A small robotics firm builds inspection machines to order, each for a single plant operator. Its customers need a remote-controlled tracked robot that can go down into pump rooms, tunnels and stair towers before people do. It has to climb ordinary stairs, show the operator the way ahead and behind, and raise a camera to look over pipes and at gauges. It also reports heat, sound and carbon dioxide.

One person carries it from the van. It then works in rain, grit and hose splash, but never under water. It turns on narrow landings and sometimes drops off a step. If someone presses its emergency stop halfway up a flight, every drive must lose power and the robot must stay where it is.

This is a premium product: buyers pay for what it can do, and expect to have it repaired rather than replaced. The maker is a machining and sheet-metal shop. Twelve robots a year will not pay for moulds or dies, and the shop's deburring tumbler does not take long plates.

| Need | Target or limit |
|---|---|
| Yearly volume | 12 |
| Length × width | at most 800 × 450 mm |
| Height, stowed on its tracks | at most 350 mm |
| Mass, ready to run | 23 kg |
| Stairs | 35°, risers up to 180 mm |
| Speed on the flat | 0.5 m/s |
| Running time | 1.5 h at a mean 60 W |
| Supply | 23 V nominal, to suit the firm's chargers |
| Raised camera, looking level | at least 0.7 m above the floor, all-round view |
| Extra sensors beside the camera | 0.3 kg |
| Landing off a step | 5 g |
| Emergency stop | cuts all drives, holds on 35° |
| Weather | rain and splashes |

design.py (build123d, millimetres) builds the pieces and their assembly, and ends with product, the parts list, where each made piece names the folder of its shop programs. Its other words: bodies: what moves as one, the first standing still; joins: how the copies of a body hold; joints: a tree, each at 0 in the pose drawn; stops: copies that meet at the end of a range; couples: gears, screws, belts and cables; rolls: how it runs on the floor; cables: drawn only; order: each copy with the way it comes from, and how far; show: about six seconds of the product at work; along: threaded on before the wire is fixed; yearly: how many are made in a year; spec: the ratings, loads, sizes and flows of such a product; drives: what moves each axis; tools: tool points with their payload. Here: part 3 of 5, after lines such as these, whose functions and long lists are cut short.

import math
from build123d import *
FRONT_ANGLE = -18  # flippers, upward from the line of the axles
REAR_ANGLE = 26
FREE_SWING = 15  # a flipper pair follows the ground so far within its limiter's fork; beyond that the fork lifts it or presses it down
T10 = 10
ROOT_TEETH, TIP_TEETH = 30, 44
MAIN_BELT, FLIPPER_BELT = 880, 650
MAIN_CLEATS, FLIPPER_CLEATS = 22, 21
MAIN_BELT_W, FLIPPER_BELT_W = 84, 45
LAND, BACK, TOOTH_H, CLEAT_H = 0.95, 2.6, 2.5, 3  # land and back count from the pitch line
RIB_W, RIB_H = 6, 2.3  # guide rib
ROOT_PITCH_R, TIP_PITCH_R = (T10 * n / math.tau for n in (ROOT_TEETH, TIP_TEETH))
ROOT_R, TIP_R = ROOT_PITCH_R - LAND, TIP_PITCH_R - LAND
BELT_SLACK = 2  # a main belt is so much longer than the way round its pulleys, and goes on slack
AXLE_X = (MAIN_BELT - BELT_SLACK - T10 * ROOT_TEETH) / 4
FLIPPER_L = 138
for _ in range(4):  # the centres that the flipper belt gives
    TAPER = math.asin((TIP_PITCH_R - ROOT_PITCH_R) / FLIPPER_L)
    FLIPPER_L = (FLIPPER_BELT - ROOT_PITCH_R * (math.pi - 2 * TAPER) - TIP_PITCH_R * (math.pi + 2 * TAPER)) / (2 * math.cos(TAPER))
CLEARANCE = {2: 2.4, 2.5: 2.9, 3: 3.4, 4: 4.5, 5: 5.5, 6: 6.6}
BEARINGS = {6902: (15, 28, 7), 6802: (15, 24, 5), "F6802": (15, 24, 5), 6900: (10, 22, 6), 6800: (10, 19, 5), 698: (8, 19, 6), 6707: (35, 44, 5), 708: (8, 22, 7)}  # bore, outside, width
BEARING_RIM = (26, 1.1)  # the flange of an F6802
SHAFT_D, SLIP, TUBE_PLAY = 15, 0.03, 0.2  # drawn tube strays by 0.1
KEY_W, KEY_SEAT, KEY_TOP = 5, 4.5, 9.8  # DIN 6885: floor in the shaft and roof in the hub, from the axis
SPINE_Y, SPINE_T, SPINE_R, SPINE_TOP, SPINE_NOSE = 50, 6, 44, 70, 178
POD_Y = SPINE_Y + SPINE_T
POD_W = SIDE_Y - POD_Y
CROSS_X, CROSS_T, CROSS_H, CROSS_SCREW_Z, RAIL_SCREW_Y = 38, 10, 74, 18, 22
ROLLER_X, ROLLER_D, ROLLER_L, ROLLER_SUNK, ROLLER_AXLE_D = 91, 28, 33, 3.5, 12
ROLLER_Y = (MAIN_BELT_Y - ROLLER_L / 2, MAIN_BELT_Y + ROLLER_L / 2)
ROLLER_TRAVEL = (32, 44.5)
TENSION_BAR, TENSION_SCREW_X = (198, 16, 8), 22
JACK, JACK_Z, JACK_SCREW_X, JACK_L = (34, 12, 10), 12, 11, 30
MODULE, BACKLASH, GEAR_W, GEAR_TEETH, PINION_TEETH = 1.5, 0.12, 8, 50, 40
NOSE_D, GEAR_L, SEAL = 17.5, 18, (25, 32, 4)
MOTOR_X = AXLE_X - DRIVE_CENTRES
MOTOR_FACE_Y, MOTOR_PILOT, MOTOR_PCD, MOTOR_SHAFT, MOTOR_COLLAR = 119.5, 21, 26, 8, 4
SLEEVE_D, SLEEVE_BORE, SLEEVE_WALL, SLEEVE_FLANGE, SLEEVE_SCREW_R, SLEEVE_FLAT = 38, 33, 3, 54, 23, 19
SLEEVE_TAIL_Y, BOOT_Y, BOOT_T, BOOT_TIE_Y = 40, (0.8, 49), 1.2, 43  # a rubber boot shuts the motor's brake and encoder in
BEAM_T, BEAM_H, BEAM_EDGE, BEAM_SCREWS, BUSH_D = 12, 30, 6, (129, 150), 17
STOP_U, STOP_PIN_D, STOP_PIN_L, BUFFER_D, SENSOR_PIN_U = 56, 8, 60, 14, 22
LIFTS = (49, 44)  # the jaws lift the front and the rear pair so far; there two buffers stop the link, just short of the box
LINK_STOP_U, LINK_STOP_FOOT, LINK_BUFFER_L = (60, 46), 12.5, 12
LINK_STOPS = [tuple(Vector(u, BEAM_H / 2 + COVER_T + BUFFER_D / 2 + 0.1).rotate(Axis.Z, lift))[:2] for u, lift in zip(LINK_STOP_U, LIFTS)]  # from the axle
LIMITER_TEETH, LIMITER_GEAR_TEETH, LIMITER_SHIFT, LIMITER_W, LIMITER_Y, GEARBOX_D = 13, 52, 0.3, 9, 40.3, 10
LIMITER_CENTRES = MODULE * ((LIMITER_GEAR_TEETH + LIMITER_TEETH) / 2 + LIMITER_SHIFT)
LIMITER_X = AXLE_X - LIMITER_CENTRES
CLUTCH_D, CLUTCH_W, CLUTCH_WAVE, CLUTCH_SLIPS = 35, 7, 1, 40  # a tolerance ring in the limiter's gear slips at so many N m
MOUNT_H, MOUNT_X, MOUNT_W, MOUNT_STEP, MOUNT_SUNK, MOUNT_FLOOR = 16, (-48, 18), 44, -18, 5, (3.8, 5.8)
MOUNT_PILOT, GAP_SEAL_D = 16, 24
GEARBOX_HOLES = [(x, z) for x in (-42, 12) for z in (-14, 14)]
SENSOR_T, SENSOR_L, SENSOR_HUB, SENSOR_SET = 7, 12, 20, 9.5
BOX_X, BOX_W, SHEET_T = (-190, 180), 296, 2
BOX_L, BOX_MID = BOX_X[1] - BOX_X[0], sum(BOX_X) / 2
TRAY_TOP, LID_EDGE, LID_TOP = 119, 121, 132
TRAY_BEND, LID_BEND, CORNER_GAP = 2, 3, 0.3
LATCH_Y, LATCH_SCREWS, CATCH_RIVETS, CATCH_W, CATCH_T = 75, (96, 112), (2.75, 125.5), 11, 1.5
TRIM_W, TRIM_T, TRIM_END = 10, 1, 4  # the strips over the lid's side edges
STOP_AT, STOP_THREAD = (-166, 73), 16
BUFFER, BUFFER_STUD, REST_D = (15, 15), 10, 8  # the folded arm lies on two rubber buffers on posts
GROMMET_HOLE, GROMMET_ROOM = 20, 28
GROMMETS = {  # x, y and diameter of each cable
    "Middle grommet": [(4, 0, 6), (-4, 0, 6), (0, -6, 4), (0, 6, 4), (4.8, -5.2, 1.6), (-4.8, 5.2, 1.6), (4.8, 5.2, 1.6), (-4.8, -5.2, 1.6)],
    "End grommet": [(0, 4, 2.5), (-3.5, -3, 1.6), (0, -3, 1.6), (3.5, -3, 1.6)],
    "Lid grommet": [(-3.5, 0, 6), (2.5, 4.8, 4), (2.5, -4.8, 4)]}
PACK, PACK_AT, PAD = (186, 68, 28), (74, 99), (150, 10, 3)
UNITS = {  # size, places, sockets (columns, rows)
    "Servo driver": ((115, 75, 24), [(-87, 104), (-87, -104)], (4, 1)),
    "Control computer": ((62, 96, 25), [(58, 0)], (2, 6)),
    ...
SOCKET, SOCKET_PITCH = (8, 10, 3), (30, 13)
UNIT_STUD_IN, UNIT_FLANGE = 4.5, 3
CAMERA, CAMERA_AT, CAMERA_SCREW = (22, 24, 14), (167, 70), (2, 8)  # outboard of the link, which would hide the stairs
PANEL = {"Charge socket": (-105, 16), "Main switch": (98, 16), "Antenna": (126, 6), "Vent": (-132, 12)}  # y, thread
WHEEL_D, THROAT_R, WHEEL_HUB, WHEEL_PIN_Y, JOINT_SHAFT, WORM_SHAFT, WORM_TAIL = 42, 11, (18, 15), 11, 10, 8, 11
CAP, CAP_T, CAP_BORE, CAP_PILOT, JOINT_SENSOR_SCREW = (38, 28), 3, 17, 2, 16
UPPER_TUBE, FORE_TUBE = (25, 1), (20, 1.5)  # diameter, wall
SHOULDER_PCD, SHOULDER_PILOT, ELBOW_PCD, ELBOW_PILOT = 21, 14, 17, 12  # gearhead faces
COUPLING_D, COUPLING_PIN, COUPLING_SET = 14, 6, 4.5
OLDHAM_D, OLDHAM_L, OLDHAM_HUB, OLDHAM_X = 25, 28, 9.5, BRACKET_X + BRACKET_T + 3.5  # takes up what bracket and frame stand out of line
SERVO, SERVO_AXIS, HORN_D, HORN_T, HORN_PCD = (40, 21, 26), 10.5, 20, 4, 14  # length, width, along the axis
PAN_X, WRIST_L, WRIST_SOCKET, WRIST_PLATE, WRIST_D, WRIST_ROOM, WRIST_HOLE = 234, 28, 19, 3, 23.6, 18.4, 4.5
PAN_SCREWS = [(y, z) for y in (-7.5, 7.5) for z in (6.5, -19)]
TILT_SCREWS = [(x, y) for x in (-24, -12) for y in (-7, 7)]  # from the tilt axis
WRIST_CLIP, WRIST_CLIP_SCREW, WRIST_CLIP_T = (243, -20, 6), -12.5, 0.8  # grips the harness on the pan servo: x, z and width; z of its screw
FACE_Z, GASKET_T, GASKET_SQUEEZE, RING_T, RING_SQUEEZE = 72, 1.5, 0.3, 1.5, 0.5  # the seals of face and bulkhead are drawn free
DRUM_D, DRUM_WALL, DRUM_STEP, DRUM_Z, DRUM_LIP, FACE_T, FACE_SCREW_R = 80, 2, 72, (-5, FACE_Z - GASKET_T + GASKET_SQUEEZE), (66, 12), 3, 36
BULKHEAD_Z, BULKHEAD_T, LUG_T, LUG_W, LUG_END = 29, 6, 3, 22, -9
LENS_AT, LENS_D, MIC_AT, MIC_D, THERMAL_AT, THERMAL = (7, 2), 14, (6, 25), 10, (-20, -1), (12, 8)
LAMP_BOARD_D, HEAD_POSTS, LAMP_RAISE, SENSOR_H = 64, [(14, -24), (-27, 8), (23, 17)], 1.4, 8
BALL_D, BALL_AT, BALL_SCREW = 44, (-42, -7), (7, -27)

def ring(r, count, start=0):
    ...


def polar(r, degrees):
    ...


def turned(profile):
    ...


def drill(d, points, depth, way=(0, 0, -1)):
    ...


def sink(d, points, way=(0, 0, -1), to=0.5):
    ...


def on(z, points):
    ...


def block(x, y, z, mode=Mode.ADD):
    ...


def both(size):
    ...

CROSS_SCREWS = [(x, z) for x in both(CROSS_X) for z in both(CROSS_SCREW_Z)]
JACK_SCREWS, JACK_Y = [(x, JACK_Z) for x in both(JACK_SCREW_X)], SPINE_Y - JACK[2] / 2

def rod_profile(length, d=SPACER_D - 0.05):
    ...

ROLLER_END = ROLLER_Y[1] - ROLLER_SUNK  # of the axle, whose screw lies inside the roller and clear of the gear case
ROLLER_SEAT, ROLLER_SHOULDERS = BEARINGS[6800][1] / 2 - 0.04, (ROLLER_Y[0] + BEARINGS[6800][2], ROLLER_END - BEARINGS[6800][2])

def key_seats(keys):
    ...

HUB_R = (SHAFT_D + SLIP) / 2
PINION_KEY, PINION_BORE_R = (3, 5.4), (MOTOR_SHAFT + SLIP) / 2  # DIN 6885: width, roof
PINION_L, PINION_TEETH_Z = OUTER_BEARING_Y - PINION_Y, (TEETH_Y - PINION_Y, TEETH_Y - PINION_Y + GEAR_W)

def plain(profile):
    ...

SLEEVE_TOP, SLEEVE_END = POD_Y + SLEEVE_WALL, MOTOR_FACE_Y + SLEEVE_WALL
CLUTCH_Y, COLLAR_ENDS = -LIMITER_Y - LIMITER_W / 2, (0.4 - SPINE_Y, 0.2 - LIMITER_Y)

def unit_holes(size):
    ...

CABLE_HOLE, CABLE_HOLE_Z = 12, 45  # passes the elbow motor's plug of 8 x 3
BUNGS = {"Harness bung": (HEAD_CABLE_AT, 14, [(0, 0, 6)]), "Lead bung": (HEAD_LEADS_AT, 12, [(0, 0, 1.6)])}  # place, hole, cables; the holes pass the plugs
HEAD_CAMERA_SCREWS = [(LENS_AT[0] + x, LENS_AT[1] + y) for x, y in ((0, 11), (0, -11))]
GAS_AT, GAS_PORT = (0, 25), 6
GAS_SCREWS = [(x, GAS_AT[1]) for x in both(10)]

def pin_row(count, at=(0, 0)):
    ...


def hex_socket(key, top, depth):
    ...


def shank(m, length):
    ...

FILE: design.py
def make_set_screw(m, length):
    with BuildPart() as screw:
        revolve(turned([*shank(m, length), (m / 2, 0), (0, 0)]))
        hex_socket(m / 2, 0, m / 2)
    return screw.part


def make_ring(bore, d, length):
    return plain([(bore / 2, 0), (d / 2, 0), (d / 2, length), (bore / 2, length)])


def make_pin(d, length):
    return plain(rod_profile(length, d))


def make_stud():
    return plain([(0, 0), (1.5, 0), (1.5, 10, 0.35), (0, 10)])


def make_nut(m, flats, high):
    with BuildPart() as nut:
        with BuildSketch():
            RegularPolygon(flats / 2, 6, major_radius=False)
            Circle(m / 2, mode=Mode.SUBTRACT)
        extrude(amount=high)
    return nut.part


def make_lock_nut(m):
    flats, high = {3: 5.5, 4: 7}[m], 0.8 * m
    with BuildPart() as nut:
        add(make_nut(m, flats, high))
        revolve(turned([(m / 2, high), (0.47 * flats, high), (0.47 * flats, m + 1, 0.5), (m / 2, m + 1)]))
    return nut.part


def make_spring_pin(d, length):
    """ISO 8752, as it sits in its hole."""
    with BuildPart() as pin:
        revolve(turned([(0.3 * d, 0), (d / 2, 0, 0.1 * d), (d / 2, length, 0.1 * d), (0.3 * d, length)]))
        block(both(0.06 * d), (0, -d), (0, length), Mode.SUBTRACT)
    return pin.part


def make_rivet(d, grip):
    return plain([(0, -grip - 0.5 * d), (0.85 * d, -grip - 0.5 * d, 0.3 * d), (0.85 * d, -grip), (d / 2, -grip), (d / 2, 0), (0.85 * d, 0), (0.85 * d, 0.5 * d, 0.3 * d), (0, 0.5 * d)])


def make_inner_ring(number):
    bore, d, width = BEARINGS[number]
    return make_ring(bore, bore + 0.32 * (d - bore), width)


def make_outer_ring(number):
    bore, d, width = BEARINGS[number]
    inside = (bore + 0.36 * (d - bore)) / 2
    rim, under = BEARING_RIM[0] / 2, width - BEARING_RIM[1]
    top = [(d / 2, under), (rim, under), (rim, width)] if number == "F6802" else [(d / 2, width, 0.3)]
    return plain([(inside, 0), (d / 2, 0, 0.3), *top, (inside, width)])


def make_shaft_seal():
    """Its lip is drawn free, a little into the gear's hub."""
    lip, r, width = SEAL[0] / 2 - 0.2, SEAL[1] / 2, SEAL[2]
    return plain([(lip + 1, 0), (r, 0, 0.3), (r, width), (r - 1, width), (r - 1, 1.2), (lip + 1.4, 1.2), (lip + 0.8, width - 0.6), (lip, width - 1)])


def make_tolerance_ring():
    """A band of spring steel; its waves are drawn free, 0.15 into the gear's bore."""
    floor, crest, t, waves = CLUTCH_D / 2 - CLUTCH_WAVE, CLUTCH_D / 2 + 0.15, 0.4, 24
    wave = lambda low, high: [polar(r, (k + share) * 360 / waves) for k in range(waves) for r, share in ((low, 0), (low, 0.2), (high, 0.5), (high, 0.7))]
    with BuildPart() as band:
        with BuildSketch():
            Polygon(*wave(floor + t, crest), align=None)
            Polygon(*wave(floor, crest - t), align=None, mode=Mode.SUBTRACT)
        extrude(amount=CLUTCH_W / 2 - 0.1, both=True)
    return band.part


OLDHAM_SETS = [(OLDHAM_D / 2, 0, z) for z in (COUPLING_SET, OLDHAM_L - COUPLING_SET)]


def make_oldham_coupling():
    """Two hubs and the acetal disc that slides between them, drawn as one piece"""
    r, disc = OLDHAM_D / 2, (OLDHAM_HUB + 2, OLDHAM_L - OLDHAM_HUB - 2)
    with BuildPart() as coupling:
        revolve(turned([(0, 0), (r, 0, 0.3), (r, disc[0]), (r - 0.5, disc[0]), (r - 0.5, disc[1]), (r, disc[1]), (r, OLDHAM_L, 0.3), (0, OLDHAM_L)]))
        drill(6 + SLIP, [(0, 0, 0)], OLDHAM_HUB, (0, 0, 1))
        drill(WORM_SHAFT + SLIP, [(0, 0, OLDHAM_L)], OLDHAM_HUB)
        drill(4, OLDHAM_SETS, r, (-1, 0, 0))
    return coupling.part


JOINT_SENSOR = (22, 9, 3)  # diameter, height, ears
MAGNET_HEAD, MAGNET_SCREW = (10, 4), (4, 6)  # across flats, height; thread, length


def make_sensor_magnet():
    """A non-magnetic screw with a disc magnet flush in its head, which holds the disc off the steel shaft and close under the sensor."""
    with BuildPart() as screw:
        with BuildSketch():
            RegularPolygon(MAGNET_HEAD[0] / 2, 6, major_radius=False)
        extrude(amount=MAGNET_HEAD[1])
        revolve(turned([*shank(*MAGNET_SCREW), (MAGNET_SCREW[0] / 2, 0), (0, 0)]))
    return screw.part


def make_joint_sensor():
    with BuildPart() as sensor:
        with BuildSketch():
            SlotCenterToCenter(2 * JOINT_SENSOR_SCREW, 8)
        extrude(amount=JOINT_SENSOR[2])
        revolve(turned([(0, 0), (JOINT_SENSOR[0] / 2, 0), (JOINT_SENSOR[0] / 2, JOINT_SENSOR[1], 0.8), (0, JOINT_SENSOR[1])]))
        drill(CAP_BORE, [(0, 0, 0)], 6, (0, 0, 1))
        drill(CLEARANCE[3], [(x, 0, JOINT_SENSOR[2]) for x in both(JOINT_SENSOR_SCREW)], JOINT_SENSOR[2])
    return sensor.part


def make_rest_buffer():
    return plain([(0, -BUFFER_STUD), (2, -BUFFER_STUD, 0.4), (2, 0), (BUFFER[0] / 2, 0), (BUFFER[0] / 2, BUFFER[1], 1), (0, BUFFER[1])])


def make_bung(name):
    """A slit cup, drawn free outside and stretched round its cables."""
    _, hole, cables = BUNGS[name]
    with BuildPart() as bung:
        revolve(turned([(0, 0), (hole / 2, 0), (hole / 2 + 0.3, 1), (hole / 2 + 0.3, BULKHEAD_T - 0.5), (hole / 2 - 2, BULKHEAD_T - 0.5), (hole / 2 - 2, 1.5), (0, 1.5)]))
        for x, y, d in cables:
            drill(d, [(x, y, BULKHEAD_T)], BULKHEAD_T)
    return bung.part


def make_gas_membrane():
    r = GAS_PORT / 2
    return plain([(r - 1, -4), (r, -4, 0.4), (r, 0), (r + 1, 0), (r + 1, 1, 0.3), (0, 1), (0, 0.7), (r - 1, 0.7)])


def make_lid_trim():
    """About the axis of the lid's bend; y points outward."""
    r, length = LID_BEND + SHEET_T, BOX_L - 2 * TRIM_END
    with BuildPart() as trim:
        with BuildSketch(Plane.YZ):
            Circle(r + TRIM_T)
            Circle(r, mode=Mode.SUBTRACT)
            Rectangle(2 * r, 2 * r, align=(Align.MIN, Align.MIN), mode=Mode.INTERSECT)
            with Locations((0, r)):
                Rectangle(TRIM_W - r, TRIM_T, align=(Align.MAX, Align.MIN))
            with Locations((r, 0)):
                Rectangle(TRIM_T, LID_TOP - r - LID_EDGE - 1.6, align=(Align.MIN, Align.MAX))
        extrude(amount=length / 2, both=True)
    return trim.part


def make_key(length):
    with BuildPart() as key:
        extrude(key_seats([(0, length)]), KEY_W)
    return key.part


FLANGED_BUSH_BORE = 15  # shaft diameter
FLANGED_BUSH_OD = 17  # housing bore
FLANGED_BUSH_L = 12  # length in all, flange included
FLANGED_BUSH_FLANGE = 23  # flange diameter
FLANGED_BUSH_T = 1  # flange thickness
FLANGED_BUSH_CH = 0.8  # length of the lead-in outside


def make_flanged_bush_bush():
    with BuildPart() as bush:
        with Locations((0, 0, FLANGED_BUSH_T - FLANGED_BUSH_L)):
            Cylinder(FLANGED_BUSH_OD / 2, FLANGED_BUSH_L, align=(Align.CENTER, Align.CENTER, Align.MIN))
        chamfer(bush.edges().filter_by(GeomType.CIRCLE).sort_by(Axis.Z)[0], FLANGED_BUSH_CH, FLANGED_BUSH_CH * math.tan(math.radians(30)), reference=bush.faces().filter_by(GeomType.CYLINDER)[0])
        Cylinder(FLANGED_BUSH_FLANGE / 2, FLANGED_BUSH_T, align=(Align.CENTER, Align.CENTER, Align.MIN))
        Cylinder(FLANGED_BUSH_BORE / 2, 3 * FLANGED_BUSH_L, mode=Mode.SUBTRACT)
        rims = bush.edges().filter_by(GeomType.CIRCLE)
        chamfer(rims.group_by(Axis.Z)[-1].sort_by(SortBy.RADIUS)[0], 0.3 * FLANGED_BUSH_T)
        fillet(rims.group_by(Axis.Z)[-1].sort_by(SortBy.RADIUS)[-1], 0.2 * FLANGED_BUSH_T)
    return bush.part


def make_grommet(name):
    """Is pushed in from the top, past its tapered lip. Its holes are 15% under their cables when free, and are drawn stretched."""
    hole = GROMMET_HOLE / 2
    with BuildPart() as grommet:
        revolve(turned([(0, -SHEET_T - 3), (hole - 0.5, -SHEET_T - 3), (hole + 0.9, -SHEET_T - 0.6), (hole + 0.9, -SHEET_T), (hole, -SHEET_T), (hole, 0), (hole + 2.5, 0), (hole + 2.5, 2, 0.8), (0, 2)]))
        for x, y, d in GROMMETS[name]:
            drill(d, [(x, y, 2)], SHEET_T + 5)
    return grommet.part


def make_tube_grommet():
    """Follows the wall of the upper tube."""
    r, wall = UPPER_TUBE[0] / 2, UPPER_TUBE[1]
    with BuildPart() as grommet:
        for d, (inside, outside) in ((CABLE_HOLE + 4, (r, r + 1.8)), (CABLE_HOLE, (r - wall, r)), (CABLE_HOLE + 1.6, (r - wall - 1.2, r - wall))):
            with BuildPart():
                Cylinder(outside, 2 * d)
                Cylinder(inside, 2 * d, mode=Mode.SUBTRACT)
                Cylinder(d / 2, 2 * r, rotation=(-90, 0, 0), align=(Align.CENTER, Align.CENTER, Align.MIN), mode=Mode.INTERSECT)
        for z, d in ((0, 4), (3.8, 1.6)):
            drill(d, [(0, 0, z)], 2 * r, (0, 1, 0))
    return grommet.part


def make_corner_seam(height, radius):
    """Fills a corner of the tray or the lid, from where their flat floor ends."""
    out = radius + SHEET_T
    with BuildPart() as seam:
        with Locations((0, 0, out)):
            Cylinder(out, 2 * out, rotation=(90, 0, 0))
            Cylinder(out, 2 * out, rotation=(0, 90, 0), mode=Mode.INTERSECT)
        block((0, out), (0, out), (0, out), Mode.INTERSECT)
        block((radius - CORNER_GAP, out), (radius - CORNER_GAP, out), (out, height))
    return seam.part


def make_pack_pad():
    """Drawn free; the clamp squeezes it by a third."""
    with BuildPart() as pad:
        Box(*PAD, align=(Align.CENTER, Align.CENTER, Align.MAX))
    return pad.part


def make_cable_clip():
    with BuildPart() as clip:
        block(both(7), both(12), (0, 1))
        block(both(4), both(7.7), (1, 8.5))
        block(both(4), both(6.2), (1, 7.1), Mode.SUBTRACT)
    return clip.part


def belt_path(pulleys):
    """For pulleys (x, y, r) in counter-clockwise order: the angle at which the belt meets each, its wrap, and the straight run that follows."""
    pairs = list(zip(pulleys, pulleys[1:] + pulleys[:1]))
    leaves = [math.atan2(b[1] - a[1], b[0] - a[0]) - math.acos((a[2] - b[2]) / math.dist(a[:2], b[:2])) for a, b in pairs]
    runs = [math.sqrt(math.dist(a[:2], b[:2]) ** 2 - (a[2] - b[2]) ** 2) for a, b in pairs]
    return [(meet, (leave - meet) % math.tau, run) for meet, leave, run in zip(leaves[-1:] + leaves, leaves, runs)]


def belt_length(pulleys):
    return sum(r * wrap + run for (_, _, r), (_, wrap, run) in zip(pulleys, belt_path(pulleys)))


def belt_point(pulleys, s, out=0):
    """The point s along a belt's pitch line from the far side of its first pulley, and so far outside it."""
    path = belt_path(pulleys)
    s = (s + pulleys[0][2] * ((math.pi - path[0][0]) % math.tau)) % belt_length(pulleys)
    for (x, y, r), (meet, wrap, run) in zip(pulleys, path):
        angle, beyond = math.degrees(meet + min(s / r, wrap)), max(s - r * wrap, 0)
        if beyond <= run:
            break
        s = beyond - run
    return Vector(x, y) + polar(r + out, angle) + polar(beyond, angle + 90)


def belt_face(pulleys, length, count, phase, level, bump):
    """One side of a belt at that level, with count teeth or cleats; bump is their (along, out) corners."""
    point, step = lambda s, out: belt_point(pulleys, s, out), length / count
    with BuildSketch() as face:
        with BuildLine():
            for s in (phase + k * step for k in range(count)):
                Polyline([point(s + along, out) for along, out in bump])
                a, b, c = (point(s + along, level) for along in (bump[-1][0], step / 2, step + bump[0][0]))
                Line(a, c) if ((a + c) / 2 - b).length < 0.002 else ThreePointArc(a, b, c)
        make_face()
    return face.sketch


def belt_loop(pulleys, out):
    arcs = [[Vector(x, y) + polar(r + out, math.degrees(meet + k * wrap / 2)) for k in range(3)] for (x, y, r), (meet, wrap, _) in zip(pulleys, belt_path(pulleys))]
    with BuildSketch() as loop:
        with BuildLine():
            for arc, after in zip(arcs, arcs[1:] + arcs[:1]):
                ThreePointArc(*arc)
                Line(arc[2], after[0])
        make_face()
    return loop.sketch


def track_belt(pulleys, length, width, cleats, tooth_phase, cleat_phase):
    """T10 belt with a rubber facing, welded cleats and a guide rib between its teeth."""
    tooth = [(-2.65, -LAND), (-1.74, -LAND - TOOTH_H), (1.74, -LAND - TOOTH_H), (2.65, -LAND)]
    cleat = [(-2.5, BACK), (-1.5, BACK + CLEAT_H), (1.5, BACK + CLEAT_H), (2.5, BACK)]
    with BuildPart() as belt:
        extrude(belt_face(pulleys, length, cleats, cleat_phase, BACK, cleat) - belt_face(pulleys, length, length // T10, tooth_phase, -LAND, tooth), width / 2, dir=(0, 0, 1), both=True)
        extrude(belt_loop(pulleys, 0) - belt_loop(pulleys, -LAND - RIB_H), RIB_W / 2, dir=(0, 0, 1), both=True)
    return belt.part


TIP_AT = Vector(2 * AXLE_X, 0) + polar(FLIPPER_L, FRONT_ANGLE)
PITCH = math.degrees(math.asin((TIP_R - ROOT_R) / TIP_AT.length) - math.atan2(TIP_AT.Y, TIP_AT.X))
AXLE_HEIGHT = ROOT_PITCH_R + BACK + CLEAT_H + AXLE_X * math.sin(math.radians(PITCH))
FLIPPER_PULLEYS = [(0, 0, ROOT_PITCH_R), (FLIPPER_L, 0, TIP_PITCH_R)]
WHEEL_ANGLE = math.degrees(BELT_SLACK / 4 / ROOT_PITCH_R)  # of a gap of each keyed pulley, above its end of the robot
TOOTH_PHASE = [ROOT_PITCH_R * math.radians((WHEEL_ANGLE - a) % (360 / ROOT_TEETH)) for a in (FRONT_ANGLE, REAR_ANGLE)]


def main_pulleys(roller_z):
    return [(x, 0, ROOT_PITCH_R) for x in both(AXLE_X)] + [(x, roller_z, ROLLER_D / 2 + TOOTH_H + LAND) for x in both(-ROLLER_X)]


ROLLER_Z = ROLLER_TRAVEL[1]
for _ in range(30):  # where the rollers make a belt of the nominal length taut
    ROLLER_Z -= 2 * (belt_length(main_pulleys(ROLLER_Z)) - MAIN_BELT)


def make_main_belt():
    return track_belt(main_pulleys(ROLLER_Z), MAIN_BELT, MAIN_BELT_W, MAIN_CLEATS, -BELT_SLACK / 4, ROOT_PITCH_R * math.radians(90 - PITCH))


def make_front_flipper_belt():
    return track_belt(FLIPPER_PULLEYS, FLIPPER_BELT, FLIPPER_BELT_W, FLIPPER_CLEATS, TOOTH_PHASE[0], FLIPPER_BELT / 2 - TIP_PITCH_R * math.radians(90 + PITCH + FRONT_ANGLE))


def make_rear_flipper_belt():
    return track_belt(FLIPPER_PULLEYS, FLIPPER_BELT, FLIPPER_BELT_W, FLIPPER_CLEATS, TOOTH_PHASE[1], ROOT_PITCH_R * math.radians(90 + PITCH - REAR_ANGLE))


# Gearmotors: gearhead (diameter, length), motor (diameter, length), encoder length, pilot, shaft (diameter, length, flat), screws (thread, places, depth), brake length
DRIVE_MOTOR = ((32, 48), (30, 47), 8, MOTOR_PILOT, (MOTOR_SHAFT, 23), (3, ring(MOTOR_PCD / 2, 4, 45), 6), 14)
SHOULDER_MOTOR = ((26, 36), (26, 57), 8, SHOULDER_PILOT, (6, 20, (0.5, 8)), (3, ring(SHOULDER_PCD / 2, 4, 45), 5), 14)
ELBOW_MOTOR = ((22, 32), (22, 48), 8, ELBOW_PILOT, (4, 14, (0.5, 8)), (2, ring(ELBOW_PCD / 2, 3, 90), 4), 14)
SHAFT_INSIDE = 8
BRAKE_Y = MOTOR_FACE_Y - DRIVE_MOTOR[0][1] - DRIVE_MOTOR[1][1] - DRIVE_MOTOR[6] / 2
MOTOR_LEADS = [(6, BRAKE_Y - (DRIVE_MOTOR[6] + DRIVE_MOTOR[2]) / 2), (1.6, BRAKE_Y)]  # of a track motor and its brake: diameter, y

def make_motor_boot():
    """Is drawn free, a little into the sleeve; its two holes are stretched round the leads."""
    r = SLEEVE_D / 2
    with BuildPart() as boot:
        revolve(turned([(0, BOOT_Y[0]), (r + BOOT_T, BOOT_Y[0], 0.8), (r + BOOT_T, BOOT_Y[1]), (r - 0.2, BOOT_Y[1]), (r - 0.2, BOOT_Y[0] + BOOT_T), (0, BOOT_Y[0] + BOOT_T)]))
        for d, y in MOTOR_LEADS:
            drill(d, [(r + BOOT_T, 0, y)], 3, (-1, 0, 0))
    return boot.part


def make_gearmotor(gearhead, motor, encoder, pilot, shaft, screws, brake=0):
    r, a, b = motor[0] / 2, -gearhead[1], -gearhead[1] - motor[1]
    drum = [(r, b - brake, 0.4), (r, b - 1, 0.4), (r - 1, b - 1), (r - 1, b)] if brake else []
    with BuildPart() as case:
        revolve(turned([
            (0, b - brake - encoder), (r - 1, b - brake - encoder, 1), (r - 1, b - brake), *drum, (r, b, 0.4), (r, a - 1, 0.4), (r - 1, a - 1), (r - 1, a),
            (gearhead[0] / 2, a, 0.4), (gearhead[0] / 2, 0, 0.4), (pilot / 2, 0), (pilot / 2, 2, 0.3), (0, 2)]))
        drill(shaft[0] + 0.1, [(0, 0, 2)], SHAFT_INSIDE + 2.1)
        drill(screws[0], on(0, screws[1]), screws[2])
    return case.part


def make_motor_shaft(d, length, flat=None):
    """With a flat on +x, (depth, length), or with a collar and the drive pinion's key there."""
    with BuildPart() as shaft:
        revolve(turned([(0, -SHAFT_INSIDE), (d / 2, -SHAFT_INSIDE), (d / 2, length, 0.3), (0, length)]))
        if flat:
            block((d / 2 - flat[0], d), both(d), (length - flat[1], length), Mode.SUBTRACT)
        else:
            with Locations((0, 0, MOTOR_COLLAR)):
                Cylinder(d / 2 + 2, MOTOR_COLLAR - 2.2, align=(Align.CENTER, Align.CENTER, Align.MAX))
            block((0, PINION_KEY[1] - 0.1), both(PINION_KEY[0] / 2), (MOTOR_COLLAR, MOTOR_COLLAR + PINION_TEETH_Z[1]))
    return shaft.part


GEARBOX_T, GEARBOX_TAIL, GEARBOX_THREAD = 33, -108, 8
GEARBOX_FACE, GEARBOX_SHAFT = MOUNT_H - SPINE_Y, (GEARBOX_D, 21, (1, 14.8))


def make_limiter_gearmotor():
    with BuildPart() as unit:
        block(MOUNT_X, both(MOUNT_W / 2), (-GEARBOX_T, 0))
        fillet(unit.edges().filter_by(Axis.Z), 3)
        with Locations(Plane((MOUNT_X[0], 0, -GEARBOX_T / 2), z_dir=(-1, 0, 0))):
            Cylinder(16, MOUNT_X[0] - GEARBOX_TAIL, align=(Align.CENTER, Align.CENTER, Align.MIN))
            fillet(unit.edges().group_by(Axis.X)[0], 1.5)
        Cylinder(MOUNT_PILOT / 2, 4)
        drill(GEARBOX_D + 0.1, [(0, 0, 2)], SHAFT_INSIDE + 2.1)
        drill(4, on(0, GEARBOX_HOLES), GEARBOX_THREAD)
    return unit.part


def make_angle_sensor():
    with BuildPart() as sensor:
        with BuildSketch():
            Circle(BEAM_H / 2 - 0.5)
            with Locations((SENSOR_PIN_U / 2, 0)):
                SlotCenterToCenter(SENSOR_PIN_U, 8)
            Circle(SENSOR_HUB / 2 + 0.1, mode=Mode.SUBTRACT)
        extrude(amount=SENSOR_T)
        drill(3, [(SENSOR_PIN_U, 0, SENSOR_T)], SENSOR_T)
    return sensor.part


def make_angle_sensor_hub():
    with BuildPart() as hub:
        revolve(turned([(HUB_R, 0, 0.3), (NOSE_D / 2, 0), (NOSE_D / 2, 0.5), (SENSOR_HUB / 2, 0.5), (SENSOR_HUB / 2, SENSOR_L, 0.3), (HUB_R, SENSOR_L, 0.3)]))
        drill(3, [(SENSOR_HUB / 2, 0, SENSOR_SET)], 4, (-1, 0, 0))
    return hub.part


SERVO_HALF, SERVO_TAIL = SERVO[2] / 2, SERVO_AXIS - SERVO[0]
PAN_HOLES = [(z, y, -SERVO_HALF) for y, z in PAN_SCREWS]
TILT_HOLES = [(x, SERVO[1] / 2, y) for x, y in TILT_SCREWS]
CLIP_HOLE = (WRIST_CLIP_SCREW, -SERVO[1] / 2, PAN_X + SERVO_HALF - WRIST_CLIP[0])
HORN_HOLES = ring(HORN_PCD / 2, 4, 45)


def make_servo(tilt):
    with BuildPart() as case:
        block((SERVO_TAIL, SERVO_AXIS), both(SERVO[1] / 2), both(SERVO_HALF))
        fillet(case.edges().filter_by(Axis.Z), 1.5)
        drill(6.1, [(0, 0, SERVO_HALF)], SERVO[2] if tilt else 12.1)
        if tilt:
            drill(2, TILT_HOLES, 4, (0, -1, 0))
        else:
            drill(2, PAN_HOLES, 4, (0, 0, 1))
            drill(2, [CLIP_HOLE], 4, (0, 1, 0))
    return case.part


def make_servo_horn(tilt):
    horn = [(3, SERVO_HALF + 0.2), (HORN_D / 2, SERVO_HALF + 0.2), (HORN_D / 2, SERVO_HALF + HORN_T, 0.3), (0, SERVO_HALF + HORN_T)]
    with BuildPart() as output:
        revolve(turned([*([(r, -z, *edge) for r, z, *edge in horn[::-1]] if tilt else [(0, 1), (3, 1)]), *horn]))
        drill(2, on(SERVO_HALF + HORN_T, HORN_HOLES), 2 * (SERVO_HALF + HORN_T))
    return output.part


def make_unit(name):
    """A cased module, with two flanges at its base and keyed sockets in its top."""
    size, _, sockets = UNITS[name]
    with BuildPart() as unit:
        Box(*size, align=(Align.CENTER, Align.CENTER, Align.MIN))
        fillet(unit.edges().filter_by(Axis.Z), 2)
        for x, y in unit_holes(size):
            block((x - math.copysign(5, x), 2 * x), (y - math.copysign(5, y), 2 * y), (UNIT_FLANGE, size[2]), Mode.SUBTRACT)
        drill(CLEARANCE[3], on(UNIT_FLANGE, unit_holes(size)), UNIT_FLANGE)
        with Locations((0, 0, size[2] - SOCKET[2] / 2)):
            with GridLocations(*SOCKET_PITCH, *sockets):
                Box(*SOCKET, mode=Mode.SUBTRACT)
    return unit.part


def make_battery_pack():
    """Seven 26650 cells side by side in a sleeve."""
    with BuildPart() as pack:
        Box(*PACK, align=(Align.CENTER, Align.CENTER, Align.MIN))
        fillet(pack.edges().filter_by(Axis.Y), 12)
    return pack.part


CAMERA_HOLES = [(CAMERA_SCREW[0], y, 0) for y in both(CAMERA_SCREW[1])]


def make_drive_camera():
    with BuildPart() as camera:
        Box(*CAMERA, align=(Align.CENTER, Align.CENTER, Align.MAX))
        fillet(camera.edges().filter_by(Axis.X), 1.5)
        with Locations(Plane((CAMERA[0] / 2, 0, -CAMERA[2] / 2), z_dir=(1, 0, 0))):
            Cylinder(5.5, 6)
        drill(3, CAMERA_HOLES, 6)
    return camera.part


def make_head_camera():
    """Is mounted for the raised mast, where its video stands upright; the computer turns the video while the arm is folded."""
    front = FACE_Z + FACE_T - 0.5 - BULKHEAD_Z - BULKHEAD_T
    with BuildPart() as camera:
        with Locations(LENS_AT):
            Box(26, 28, 20, align=(Align.CENTER, Align.CENTER, Align.MIN))
            Cylinder(LENS_D / 2, front, align=(Align.CENTER, Align.CENTER, Align.MIN))
        sink(LENS_D - 3, on(front, [LENS_AT]), to=LENS_D - 6)
        drill(2, on(0, HEAD_CAMERA_SCREWS), 5, (0, 0, 1))
    return camera.part


def make_gas_sensor():
    with BuildPart() as sensor:
        with Locations(GAS_AT):
            Box(27, 13, 14, align=(Align.CENTER, Align.CENTER, Align.MIN))
        drill(2, on(0, GAS_SCREWS), 5, (0, 0, 1))
    return sensor.part


def add_pins(count, length):
    with Locations(*pin_row(count)):
        Box(0.5, 0.5, length, align=(Align.CENTER, Align.CENTER, Align.MAX))


def make_thermal_sensor():
    with BuildPart() as sensor:
        with BuildSketch():
            RectangleRounded(*THERMAL, 2.1)
        extrude(amount=SENSOR_H)
        add_pins(4, 3)
    return sensor.part


def make_microphone():
    with BuildPart() as microphone:
        revolve(turned(rod_profile(SENSOR_H, MIC_D)))
        add_pins(2, 3)
    return microphone.part


BALL_HOLES = [(x, BALL_SCREW[1]) for x in both(BALL_SCREW[0])]
BALL_SIGHT = Plane((0, *BALL_AT), z_dir=(polar(1, 155)[0], 0, polar(1, 155)[1]))
BALL_FRONT, BALL_GLASS = 17, 24


def make_ball_camera():
    with BuildPart() as camera:
        with Locations(BALL_SIGHT):
            Sphere(BALL_D / 2)
        split(bisect_by=BALL_SIGHT.offset(BALL_FRONT), keep=Keep.BOTTOM)
        with Locations(BALL_SIGHT.offset(BALL_FRONT)):
            Cylinder(BALL_GLASS / 2, 4, mode=Mode.SUBTRACT)
        block(both(BALL_SCREW[0] + 3), (BALL_SCREW[1] - 4, BALL_SCREW[1] + 4), (BALL_AT[1], BULKHEAD_Z))  # foot
        drill(2, on(BULKHEAD_Z, BALL_HOLES), 5)
    return camera.part


def make_lamp():
    with BuildPart() as lamp:
        revolve(turned([(0, 0), (1.9, 0), (1.9, 1), (1.5, 1), (1.5, 6.5), (0, 6.5)]))
        fillet(lamp.edges().group_by(Axis.Z)[-1], 1.4)
        add_pins(2, LAMP_RAISE + 3)
    return lamp.part


SEAL_WEB = 3  # free; the lid squeezes it by a third when it lies on its seats


def make_lid_seal():
    low = TRAY_TOP - 2
    with BuildPart() as seal:
        for out, wall, z, mode in ((1, SHEET_T + 2, (low, LID_EDGE + 1.4), Mode.ADD), (0, SHEET_T, (low, TRAY_TOP), Mode.SUBTRACT), (0, SHEET_T, (TRAY_TOP + SEAL_WEB, LID_TOP), Mode.SUBTRACT)):
            with BuildSketch(Plane.XY.offset(z[0])):
                Rectangle(BOX_L + 2 * out, BOX_W + 2 * out)
                Rectangle(BOX_L + 2 * (out - wall), BOX_W + 2 * (out - wall), mode=Mode.SUBTRACT)
            extrude(amount=z[1] - z[0], mode=mode)
    return seal.part


HOOK_Z, BAIL_D, BAIL_OUT = 119.5, 1.8, 3.7


def make_toggle_latch():
    """Drawn shut, as one piece; x is the height in the chassis, z stands off the wall."""
    low, high = LATCH_SCREWS
    with BuildPart() as latch:
        block((low + 3, high - 3), both(5.5), (0, 7.5))  # lever
        fillet(latch.edges().filter_by(Axis.Y).group_by(Axis.Z)[-1], 3)
        block((low - 3, high + 3), both(4), (0, 1))
        with BuildLine() as bail:
            FilletPolyline(*[(x, y, BAIL_OUT) for x, y in ((low + 6, -4), (low + 6, -7.2), (HOOK_Z + BAIL_D / 2, -7.2), (HOOK_Z + BAIL_D / 2, 7.2), (low + 6, 7.2), (low + 6, 4))], radius=1.6)
        with BuildSketch(Plane(bail.line @ 0, z_dir=bail.line % 0)):
            Circle(BAIL_D / 2)
        sweep(path=bail.line)
        drill(CLEARANCE[3], [(x, 0, 1) for x in LATCH_SCREWS], 1)
    return latch.part


def make_catch_plate():
    """Steps out over the seal, and curls round the bail. It yields at 300 N; a lift by the arm and the seal ask 120."""
    top, step, curl, r, t = CATCH_RIVETS[1] + 2.5, LID_EDGE + 2.2, HOOK_Z + 1, 1, CATCH_T
    back, lip = BAIL_OUT - r - t, curl + 0.8
    with BuildPart() as catch:
        with BuildSketch(Plane.XZ):
            with BuildLine():
                Polyline((curl, back + t), (step - back + 0.4 * t, back + t), (step + 0.4 * t, t), (top, t), (top, 0), (step, 0), (step - back, back), (curl, back))
                for radius in (r, r + t):
                    CenterArc((curl, BAIL_OUT), radius, 90, 180)
                Polyline((curl, BAIL_OUT + r), (lip, BAIL_OUT + r), (lip, BAIL_OUT + r + t), (curl, BAIL_OUT + r + t))
            make_face()
        extrude(amount=CATCH_W / 2, both=True)
        drill(2.1, [(CATCH_RIVETS[1], y, t) for y in both(CATCH_RIVETS[0])], t)
    return catch.part


PANEL_THREAD, PANEL_DEPTH = 9.5, {"Stop button": 34, "Charge socket": 18, "Main switch": 33, "Antenna": 12, "Vent": 10}  # behind the face
PANEL_M = {"Stop button": STOP_THREAD, **{name: m for name, (_, m) in PANEL.items()}}


def panel_part(name, outside):
    r, behind = PANEL_M[name] / 2, PANEL_DEPTH[name]
    return plain([(0, -behind), (r - 0.8, -behind), (r - 0.8, -PANEL_THREAD), (r, -PANEL_THREAD), (r, 0), *outside])


def make_stop_button():
    return panel_part("Stop button", [(10, 0), (10, 5, 1), (6.5, 5), (6.5, 13), (15, 13, 1), (15, 27, 5), (0, 27)])


MAIN_SWITCH_BARREL = 16  # barrel thread, major diameter
MAIN_SWITCH_HEAD = 18  # head diameter
MAIN_SWITCH_HEAD_H = 2  # head height
MAIN_SWITCH_BUTTON = 12  # button diameter
MAIN_SWITCH_RAISE = 0.3  # how far the button stands above the head
MAIN_SWITCH_TRAVEL = 2.5  # button travel
MAIN_SWITCH_THREAD_L = 15  # threaded length behind the panel's front
MAIN_SWITCH_DEPTH = 26  # depth behind the panel's front, without the tabs
MAIN_SWITCH_TABS = [[-4.0, 0], [0, 0], [4.0, 0]]  # tabs' places, x and y
MAIN_SWITCH_TAB_L = 7  # tab length
MAIN_SWITCH_NUT = 18  # nut across flats
MAIN_SWITCH_PANEL = 2  # panel thickness for which the nut is drawn
MAIN_SWITCH_RING = []  # diameter of the light ring, on lit sizes


def make_main_switch_body():
    with BuildPart() as body:
        with Locations((0, 0, MAIN_SWITCH_HEAD_H / 2)):
            Cylinder(MAIN_SWITCH_HEAD / 2, MAIN_SWITCH_HEAD_H)
        chamfer(body.edges().sort_by(Axis.Z)[-1], 0.8)
        with Locations((0, 0, -MAIN_SWITCH_THREAD_L / 2)):
            Cylinder(MAIN_SWITCH_BARREL / 2, MAIN_SWITCH_THREAD_L)
        with Locations((0, 0, -MAIN_SWITCH_DEPTH / 2)):
            Cylinder(MAIN_SWITCH_BARREL / 2 - 1, MAIN_SWITCH_DEPTH)  # plastic switch block
        with Locations(*[(x, y, -MAIN_SWITCH_DEPTH - MAIN_SWITCH_TAB_L / 2) for x, y in MAIN_SWITCH_TABS]):
            Box(0.5, 2.2 if MAIN_SWITCH_BARREL < 14 else 2.8, MAIN_SWITCH_TAB_L)
        with Locations(*[Location((x, y, -MAIN_SWITCH_DEPTH - MAIN_SWITCH_TAB_L + 2), (0, 90, 0)) for x, y in MAIN_SWITCH_TABS]):
            Cylinder(0.6, 1, mode=Mode.SUBTRACT)
        for ring in MAIN_SWITCH_RING:  # light ring round the button
            with Locations((0, 0, MAIN_SWITCH_HEAD_H)):
                Cylinder(ring / 2, 0.5, mode=Mode.SUBTRACT)
        with Locations((0, 0, MAIN_SWITCH_HEAD_H - 2.6 - MAIN_SWITCH_TRAVEL)):
            Cylinder(MAIN_SWITCH_BUTTON / 2 + 0.1, 9, align=(Align.CENTER, Align.CENTER, Align.MIN), mode=Mode.SUBTRACT)
    return body.part


def make_main_switch_button():
    with BuildPart() as button:
        with Locations((0, 0, MAIN_SWITCH_HEAD_H - 2.5)):
            Cylinder(MAIN_SWITCH_BUTTON / 2, 2.5 + MAIN_SWITCH_RAISE, align=(Align.CENTER, Align.CENTER, Align.MIN))
        fillet(button.edges().sort_by(Axis.Z)[-1], 0.25)
    return button.part


def make_main_switch_nut():
    with BuildPart() as nut:
        with BuildSketch(Plane.XY.offset(-MAIN_SWITCH_PANEL)):
            RegularPolygon(MAIN_SWITCH_NUT / 2, 6, major_radius=False)
            Circle(MAIN_SWITCH_BARREL / 2 + 0.04, mode=Mode.SUBTRACT)
        extrude(amount=-3)
    return nut.part


def make_charge_socket():
    """With its cap screwed on."""
    return panel_part("Charge socket", [(10, 0), (10, 3), (8, 3), (8, 4), (9.5, 4), (9.5, 13, 1.5), (0, 13)])


def make_vent():
    return panel_part("Vent", [(8.5, 0), (8.5, 6, 1), (0, 6)])


def make_antenna():
    return panel_part("Antenna", [(5, 0), (5, 16, 1), (3.5, 16), (2.5, 62, 1), (0, 62)])


def make_cable_tie(d):
    """Round a tube of that diameter and the harness on its +x side."""
    with BuildPart() as tie:
        for grow, mode in ((1, Mode.ADD), (0, Mode.SUBTRACT)):
            extrude(belt_loop([(0, 0, d / 2), ((d + HARNESS_D) / 2 + 0.3, 0, HARNESS_D / 2 + 0.2)], grow), 1.8, dir=(0, 0, 1), both=True, mode=mode)
    return tie.part


HARNESS_D = 6


def make_wrist_clip():
    """A P-clip round the harness; z = 0 lies on the servo, and x points to its screw."""
    r, t, reach = HARNESS_D / 2, WRIST_CLIP_T, WRIST_CLIP_SCREW - WRIST_CLIP[1]
    with BuildPart() as clip:
        with BuildSketch(Plane.XZ):
            Rectangle(reach + 3, 2 * t, align=(Align.MIN, Align.MIN))
            with Locations((0, r + t)):
                Circle(r + t)
                Circle(r, mode=Mode.SUBTRACT)
        extrude(amount=WRIST_CLIP[2] / 2, both=True)
        drill(CLEARANCE[2], [(reach, 0, 2 * t)], 2 * t)
    return clip.part


# Where each copy goes, in the order of assembly

X, Y, Z = Vector(1, 0, 0), Vector(0, 1, 0), Vector(0, 0, 1)
THREAD_LOCK, NYLON_PATCH = ", thread lock", ", nylon patch"  # the patch where the fluid would crack a plastic case; neither in acetal or in lock nuts
SIDES, ENDS = ("left", "right"), ("front", "rear")
PLACES, BODIES, JOINS, JOINTS, STOPS, COUPLES, DRIVES, WHEELS, CABLES = {}, {"chassis": []}, [], [], [], [], [], [], []


def at(origin, z=Z, x=None):
    return Location(Plane(Vector(*origin), x_dir=x, z_dir=z))


def pitched(degrees):
    return Rot(0, -degrees, 0)


def upward(degrees):
    x, z = polar(1, degrees)
    return Vector(x, 0, z)


def upright(x, y, z):
    """For a plate that stands along the robot: its y is up, and its thickness runs to -y."""
    return at((x, y, z), -Y, X)


def join(kind, *copies):
    JOINS.extend([copies[0], other, kind] for other in copies[1:])


class Bench:
    """Lays pieces down in one frame, on one body, and keeps the steps."""

    def __init__(self, frame, body, steps):
        self.frame, self.body, self.steps = frame, body, steps

    def to(self, place=Location(), body=None):
        return Bench(self.frame * place, body or self.body, self.steps)

    def aside(self, name):
        self.steps.append({"group": name, "steps": []})
        bench = Bench(self.frame, self.body, self.steps[-1]["steps"])
        bench.name = "@" + name
        return bench

    def point(self, p):
        return [round(v, 4) for v in (self.frame * Pos(*p)).position]

    def way(self, d):
        return [round(b - a, 4) for a, b in zip(self.point((0, 0, 0)), self.point(d))]

    def copy(self, piece, place, body=None):
        PLACES.setdefault(piece, []).append(self.frame * place)
        name = f"{piece}-{len(PLACES[piece])}"
        BODIES.setdefault(body or self.body, []).append(name)
        return name

    def step(self, copies, way=None, travel=40, **words):
        self.steps.append({"put": list(copies), **({"from": self.way(way), "travel": travel} if way is not None else {}), **words})
        return copies

    def put(self, piece, place=Location(), way=None, travel=40, body=None, **words):
        return self.step([self.copy(piece, place, body)], way, travel, **words)[0]

    def screws(self, piece, points, way, travel=None, lock=THREAD_LOCK):
        length = float(piece.rpartition("x")[2])
        piece += lock
        return self.step([self.copy(piece, at(p, way)) for p in points], way, travel or length + 2)

    def pin(self, piece, middle, way, *into):
        length = float(piece.rpartition("x")[2])
        name = self.put(piece, at(Vector(*middle) - way * (length / 2), way), way, length + 6)
        join("press", name, *into)
        return name

    def bearing(self, number, place, way, inner, outer, shaft=None, housing=None, travel=15):
        rings = self.step([self.copy(f"Bearing {number} inner ring", place, inner), self.copy(f"Bearing {number} outer ring", place, outer)], way, travel)
        for copy, mate in zip(rings, (shaft, housing)):
            if mate:
                join("press", copy, mate)
        return rings

    def hinge(self, name, on, moves, p, axis, **words):
        JOINTS.append({"name": name, "type": "hinge", "on": on, "moves": moves, "at": self.point(p), "axis": self.way(axis), **words})


def meshing(gear_angle, gear_teeth, teeth):
    """How a pinion stands that lies inboard of a spur gear."""
    return upward((180 - (gear_angle - 180) * gear_teeth) / teeth)


def drive(joint, by, rated, peak, speed, **words):
    DRIVES.append({"joint": joint, "by": list(by), "rated": rated, "peak": peak, "speed": speed, **words})


ORDER = []
ROBOT = Bench(Pos(0, 0, AXLE_HEIGHT) * pitched(PITCH), "chassis", ORDER)
HALVES = [ROBOT, ROBOT.to(Rot(0, 0, 180))]
FLIPPER_ANGLES, LIMITER_ANGLES = (FRONT_ANGLE, REAR_ANGLE), (FRONT_ANGLE, REAR_ANGLE + FREE_SWING)
LIMITER_RANGES = [(-40, lift + FREE_SWING) for lift in LIFTS]  # from the line of the axles: the flippers reach 55 down
PINION_AT = at((MOTOR_X, MOTOR_FACE_Y, 0), Y, meshing(WHEEL_ANGLE, GEAR_TEETH, PINION_TEETH))
ROLLERS, SENSOR_PINS, SENSORS = [[], []], [], []


def side_of(h, s):
    return SIDES[h if s > 0 else 1 - h]


def wheel(h, s):
    return f"{ENDS[h]} {side_of(h, s)} wheel"


def wheel_joint(h, s):
    """A track's travel is counted at its rear wheel."""
    return f"{side_of(h, s)} track" if h else wheel(h, s)


def fit_tensioner(b, h):
    """The jack screw sets the belt's tension from under the belly plate; the two clamp screws are reached over the side plate."""
    inside = SPINE_Y - TENSION_BAR[2]
    b.put("Jack block", upright(0, SPINE_Y, JACK_Z), -Y, 20)
    b.screws("Cap screw M4x14", [(x, POD_Y, z) for x, z in JACK_SCREWS], Y)
    bar = b.aside(f"{SIDES[h]} tension bar")
    bar.put("Tension bar", upright(0, SPINE_Y, ROLLER_Z))
    bar.step([bar.copy("Roller axle", at((x, 0, ROLLER_Z), Y)) for x in both(ROLLER_X)], Y, 10)
    bar.screws("Cap screw M5x16", [(x, inside, ROLLER_Z) for x in both(ROLLER_X)], -Y)
    b.step([bar.name], -Y, 75)
    b.screws("Set screw M5x30", [(0, JACK_Y, ROLLER_Z - TENSION_BAR[1] / 2 - JACK_L)], -Z, lock=NYLON_PATCH)
    b.step([b.copy("Washer M5", at((x, POD_Y, ROLLER_Z), Y)) for x in both(TENSION_SCREW_X)], Y, 10)
    b.screws("Cap screw M5x16", [(x, POD_Y + 1, ROLLER_Z) for x in both(TENSION_SCREW_X)], Y)
    for end, x in zip(ENDS[::1 - 2 * h], both(-ROLLER_X)):
        body = f"{end} {SIDES[h]} roller"
        unit, along = b.aside(body), lambda y: at((x, y, ROLLER_Z), Y)
        roller = unit.put("Tension roller", along(0), body=body)
        for y, way in ((ROLLER_Y[0], -Y), (ROLLER_SHOULDERS[1], Y)):
            unit.bearing(6800, along(y), way, "chassis", body, None, roller)
        b.step([unit.name], Y, 60)
        b.put("Washer 4x12", along(ROLLER_END), Y, 10)
        b.screws("Button screw M4x8", [(x, ROLLER_END + 1, ROLLER_Z)], Y)
        b.hinge(body, "chassis", body, (x, sum(ROLLER_Y) / 2, ROLLER_Z), Y if h == 0 else -Y)
        ROLLERS[h].append((body, roller))


def build_side(h):
    """A spine plate with its cross members, its tensioner and its drive motor."""
    b, spin = HALVES[h].aside(f"{SIDES[h]} side"), f"{SIDES[h]} pinion"
    plate = b.put("Spine plate", upright(0, POD_Y, 0))
    join("press", plate, b.put("Pinion bush", at((-LIMITER_X, SPINE_Y, 0), Y), -Y, 10))
    SENSOR_PINS.append(b.pin("Spring pin 3x12", (AXLE_X - SENSOR_PIN_U, SPINE_Y, 0), -Y, plate))
    for side, (x, z) in zip(both(-1), LINK_STOPS[::1 - 2 * h]):
        stop, place = b.aside(f"{SIDES[h]} link stop {side + 2}"), at((side * (AXLE_X + x), SPINE_Y, z), -Y)
        join("press", stop.put("Link stop", place), stop.put("Link buffer", place * Pos(0, 0, LINK_STOP_FOOT), -Y, 15))
        b.step([stop.name], -Y, 10)
        b.screws("Sunk screw M5x14", [(side * (AXLE_X + x), POD_Y, z)], Y)
    b.step([b.copy("Cross member", at((x, POD_Y + POD_W / 2, 0), X, Y)) for x in both(CROSS_X)], Y)
    b.screws("Cap screw M4x14", [(x, SPINE_Y, z) for x, z in CROSS_SCREWS], -Y)
    unit = b.aside(f"{SIDES[h]} motor")
    sleeve = unit.put("Motor sleeve", at((MOTOR_X, 0, 0), Y, X))
    motor = unit.step([unit.copy("Drive motor", at((MOTOR_X, MOTOR_FACE_Y, 0), Y, X)), unit.copy("Drive motor shaft", PINION_AT, spin)], -Y, 100)
    unit.screws("Button screw M3x8", [(MOTOR_X + x, SLEEVE_END, z) for x, z in ring(MOTOR_PCD / 2, 4, 45)], Y)
    b.step([unit.name], Y, 145)
    b.screws("Cap screw M3x8", [(MOTOR_X + x, SLEEVE_TOP, z) for x, z in ring(SLEEVE_SCREW_R, 3, 180)], Y)
    boot = b.put("Motor boot", at((MOTOR_X, 0, 0), Y, Z), -Y, 55)
    join("press", boot, sleeve)
    join("tie", b.put("Boot tie", at((MOTOR_X, BOOT_TIE_Y, 0), Y), in_place="tied"), boot)
    fit_tensioner(b, h)
    b.hinge(spin, "chassis", spin, (MOTOR_X, MOTOR_FACE_Y, 0), Y if h == 0 else -Y)
    drive(f"{SIDES[h]} track", motor, 6.2, 12.8, 600, brake=True)
    return b.name


def fit_limiter_drive(group, shaft, h):
    """Gearmotor, gear case, pinion, and the limiter shaft with its gear on the slip clutch. Gives the shaft."""
    b, spin, limiter = group.to(Pos(-LIMITER_CENTRES, 0, 0)), f"{ENDS[h]} limiter pinion", f"{ENDS[h]} limiter"
    turn = at((0, GEARBOX_FACE, 0), -Y, meshing(LIMITER_ANGLES[h], LIMITER_GEAR_TEETH, LIMITER_TEETH))
    motor = b.step([b.copy("Limiter gearmotor", upright(0, GEARBOX_FACE, 0)), b.copy("Limiter gearmotor shaft", turn, spin)])
    b.put("Limiter mount", upright(0, GEARBOX_FACE, 0), -Y, 25)
    b.screws("Sunk screw M4x12", [(x, GEARBOX_FACE - MOUNT_FLOOR[1], z) for x, z in GEARBOX_HOLES[2:]], -Y, 25)
    b.screws("Cap screw M4x10", [(x, GEARBOX_FACE - MOUNT_SUNK, z) for x, z in GEARBOX_HOLES[:2]], -Y, 25)
    small = b.put("Limiter pinion", turn * Pos(0, 0, GEARBOX_FACE + LIMITER_Y), -Y, 20, spin)
    clutch = shaft.aside(f"{ENDS[h]} clutch")
    axle = clutch.put("Limiter shaft", at((0, 0, 0), Y, X))
    band = clutch.put("Tolerance ring", at((0, CLUTCH_Y, 0), Y, X), in_place="opened")
    gear = clutch.put("Limiter gear", at((0, -LIMITER_Y, 0), -Y, X), -Y, 20)
    join("press", band, axle, gear)
    shaft.step([clutch.name], -Y, 115)
    b.hinge(spin, "chassis", spin, (0, GEARBOX_FACE, 0), -Y)
    COUPLES.append({"follows": spin, "drive": limiter, "ratio": -LIMITER_GEAR_TEETH / LIMITER_TEETH, "between": [small, gear]})
    drive(limiter, motor, 24, 30, 10)
    return axle
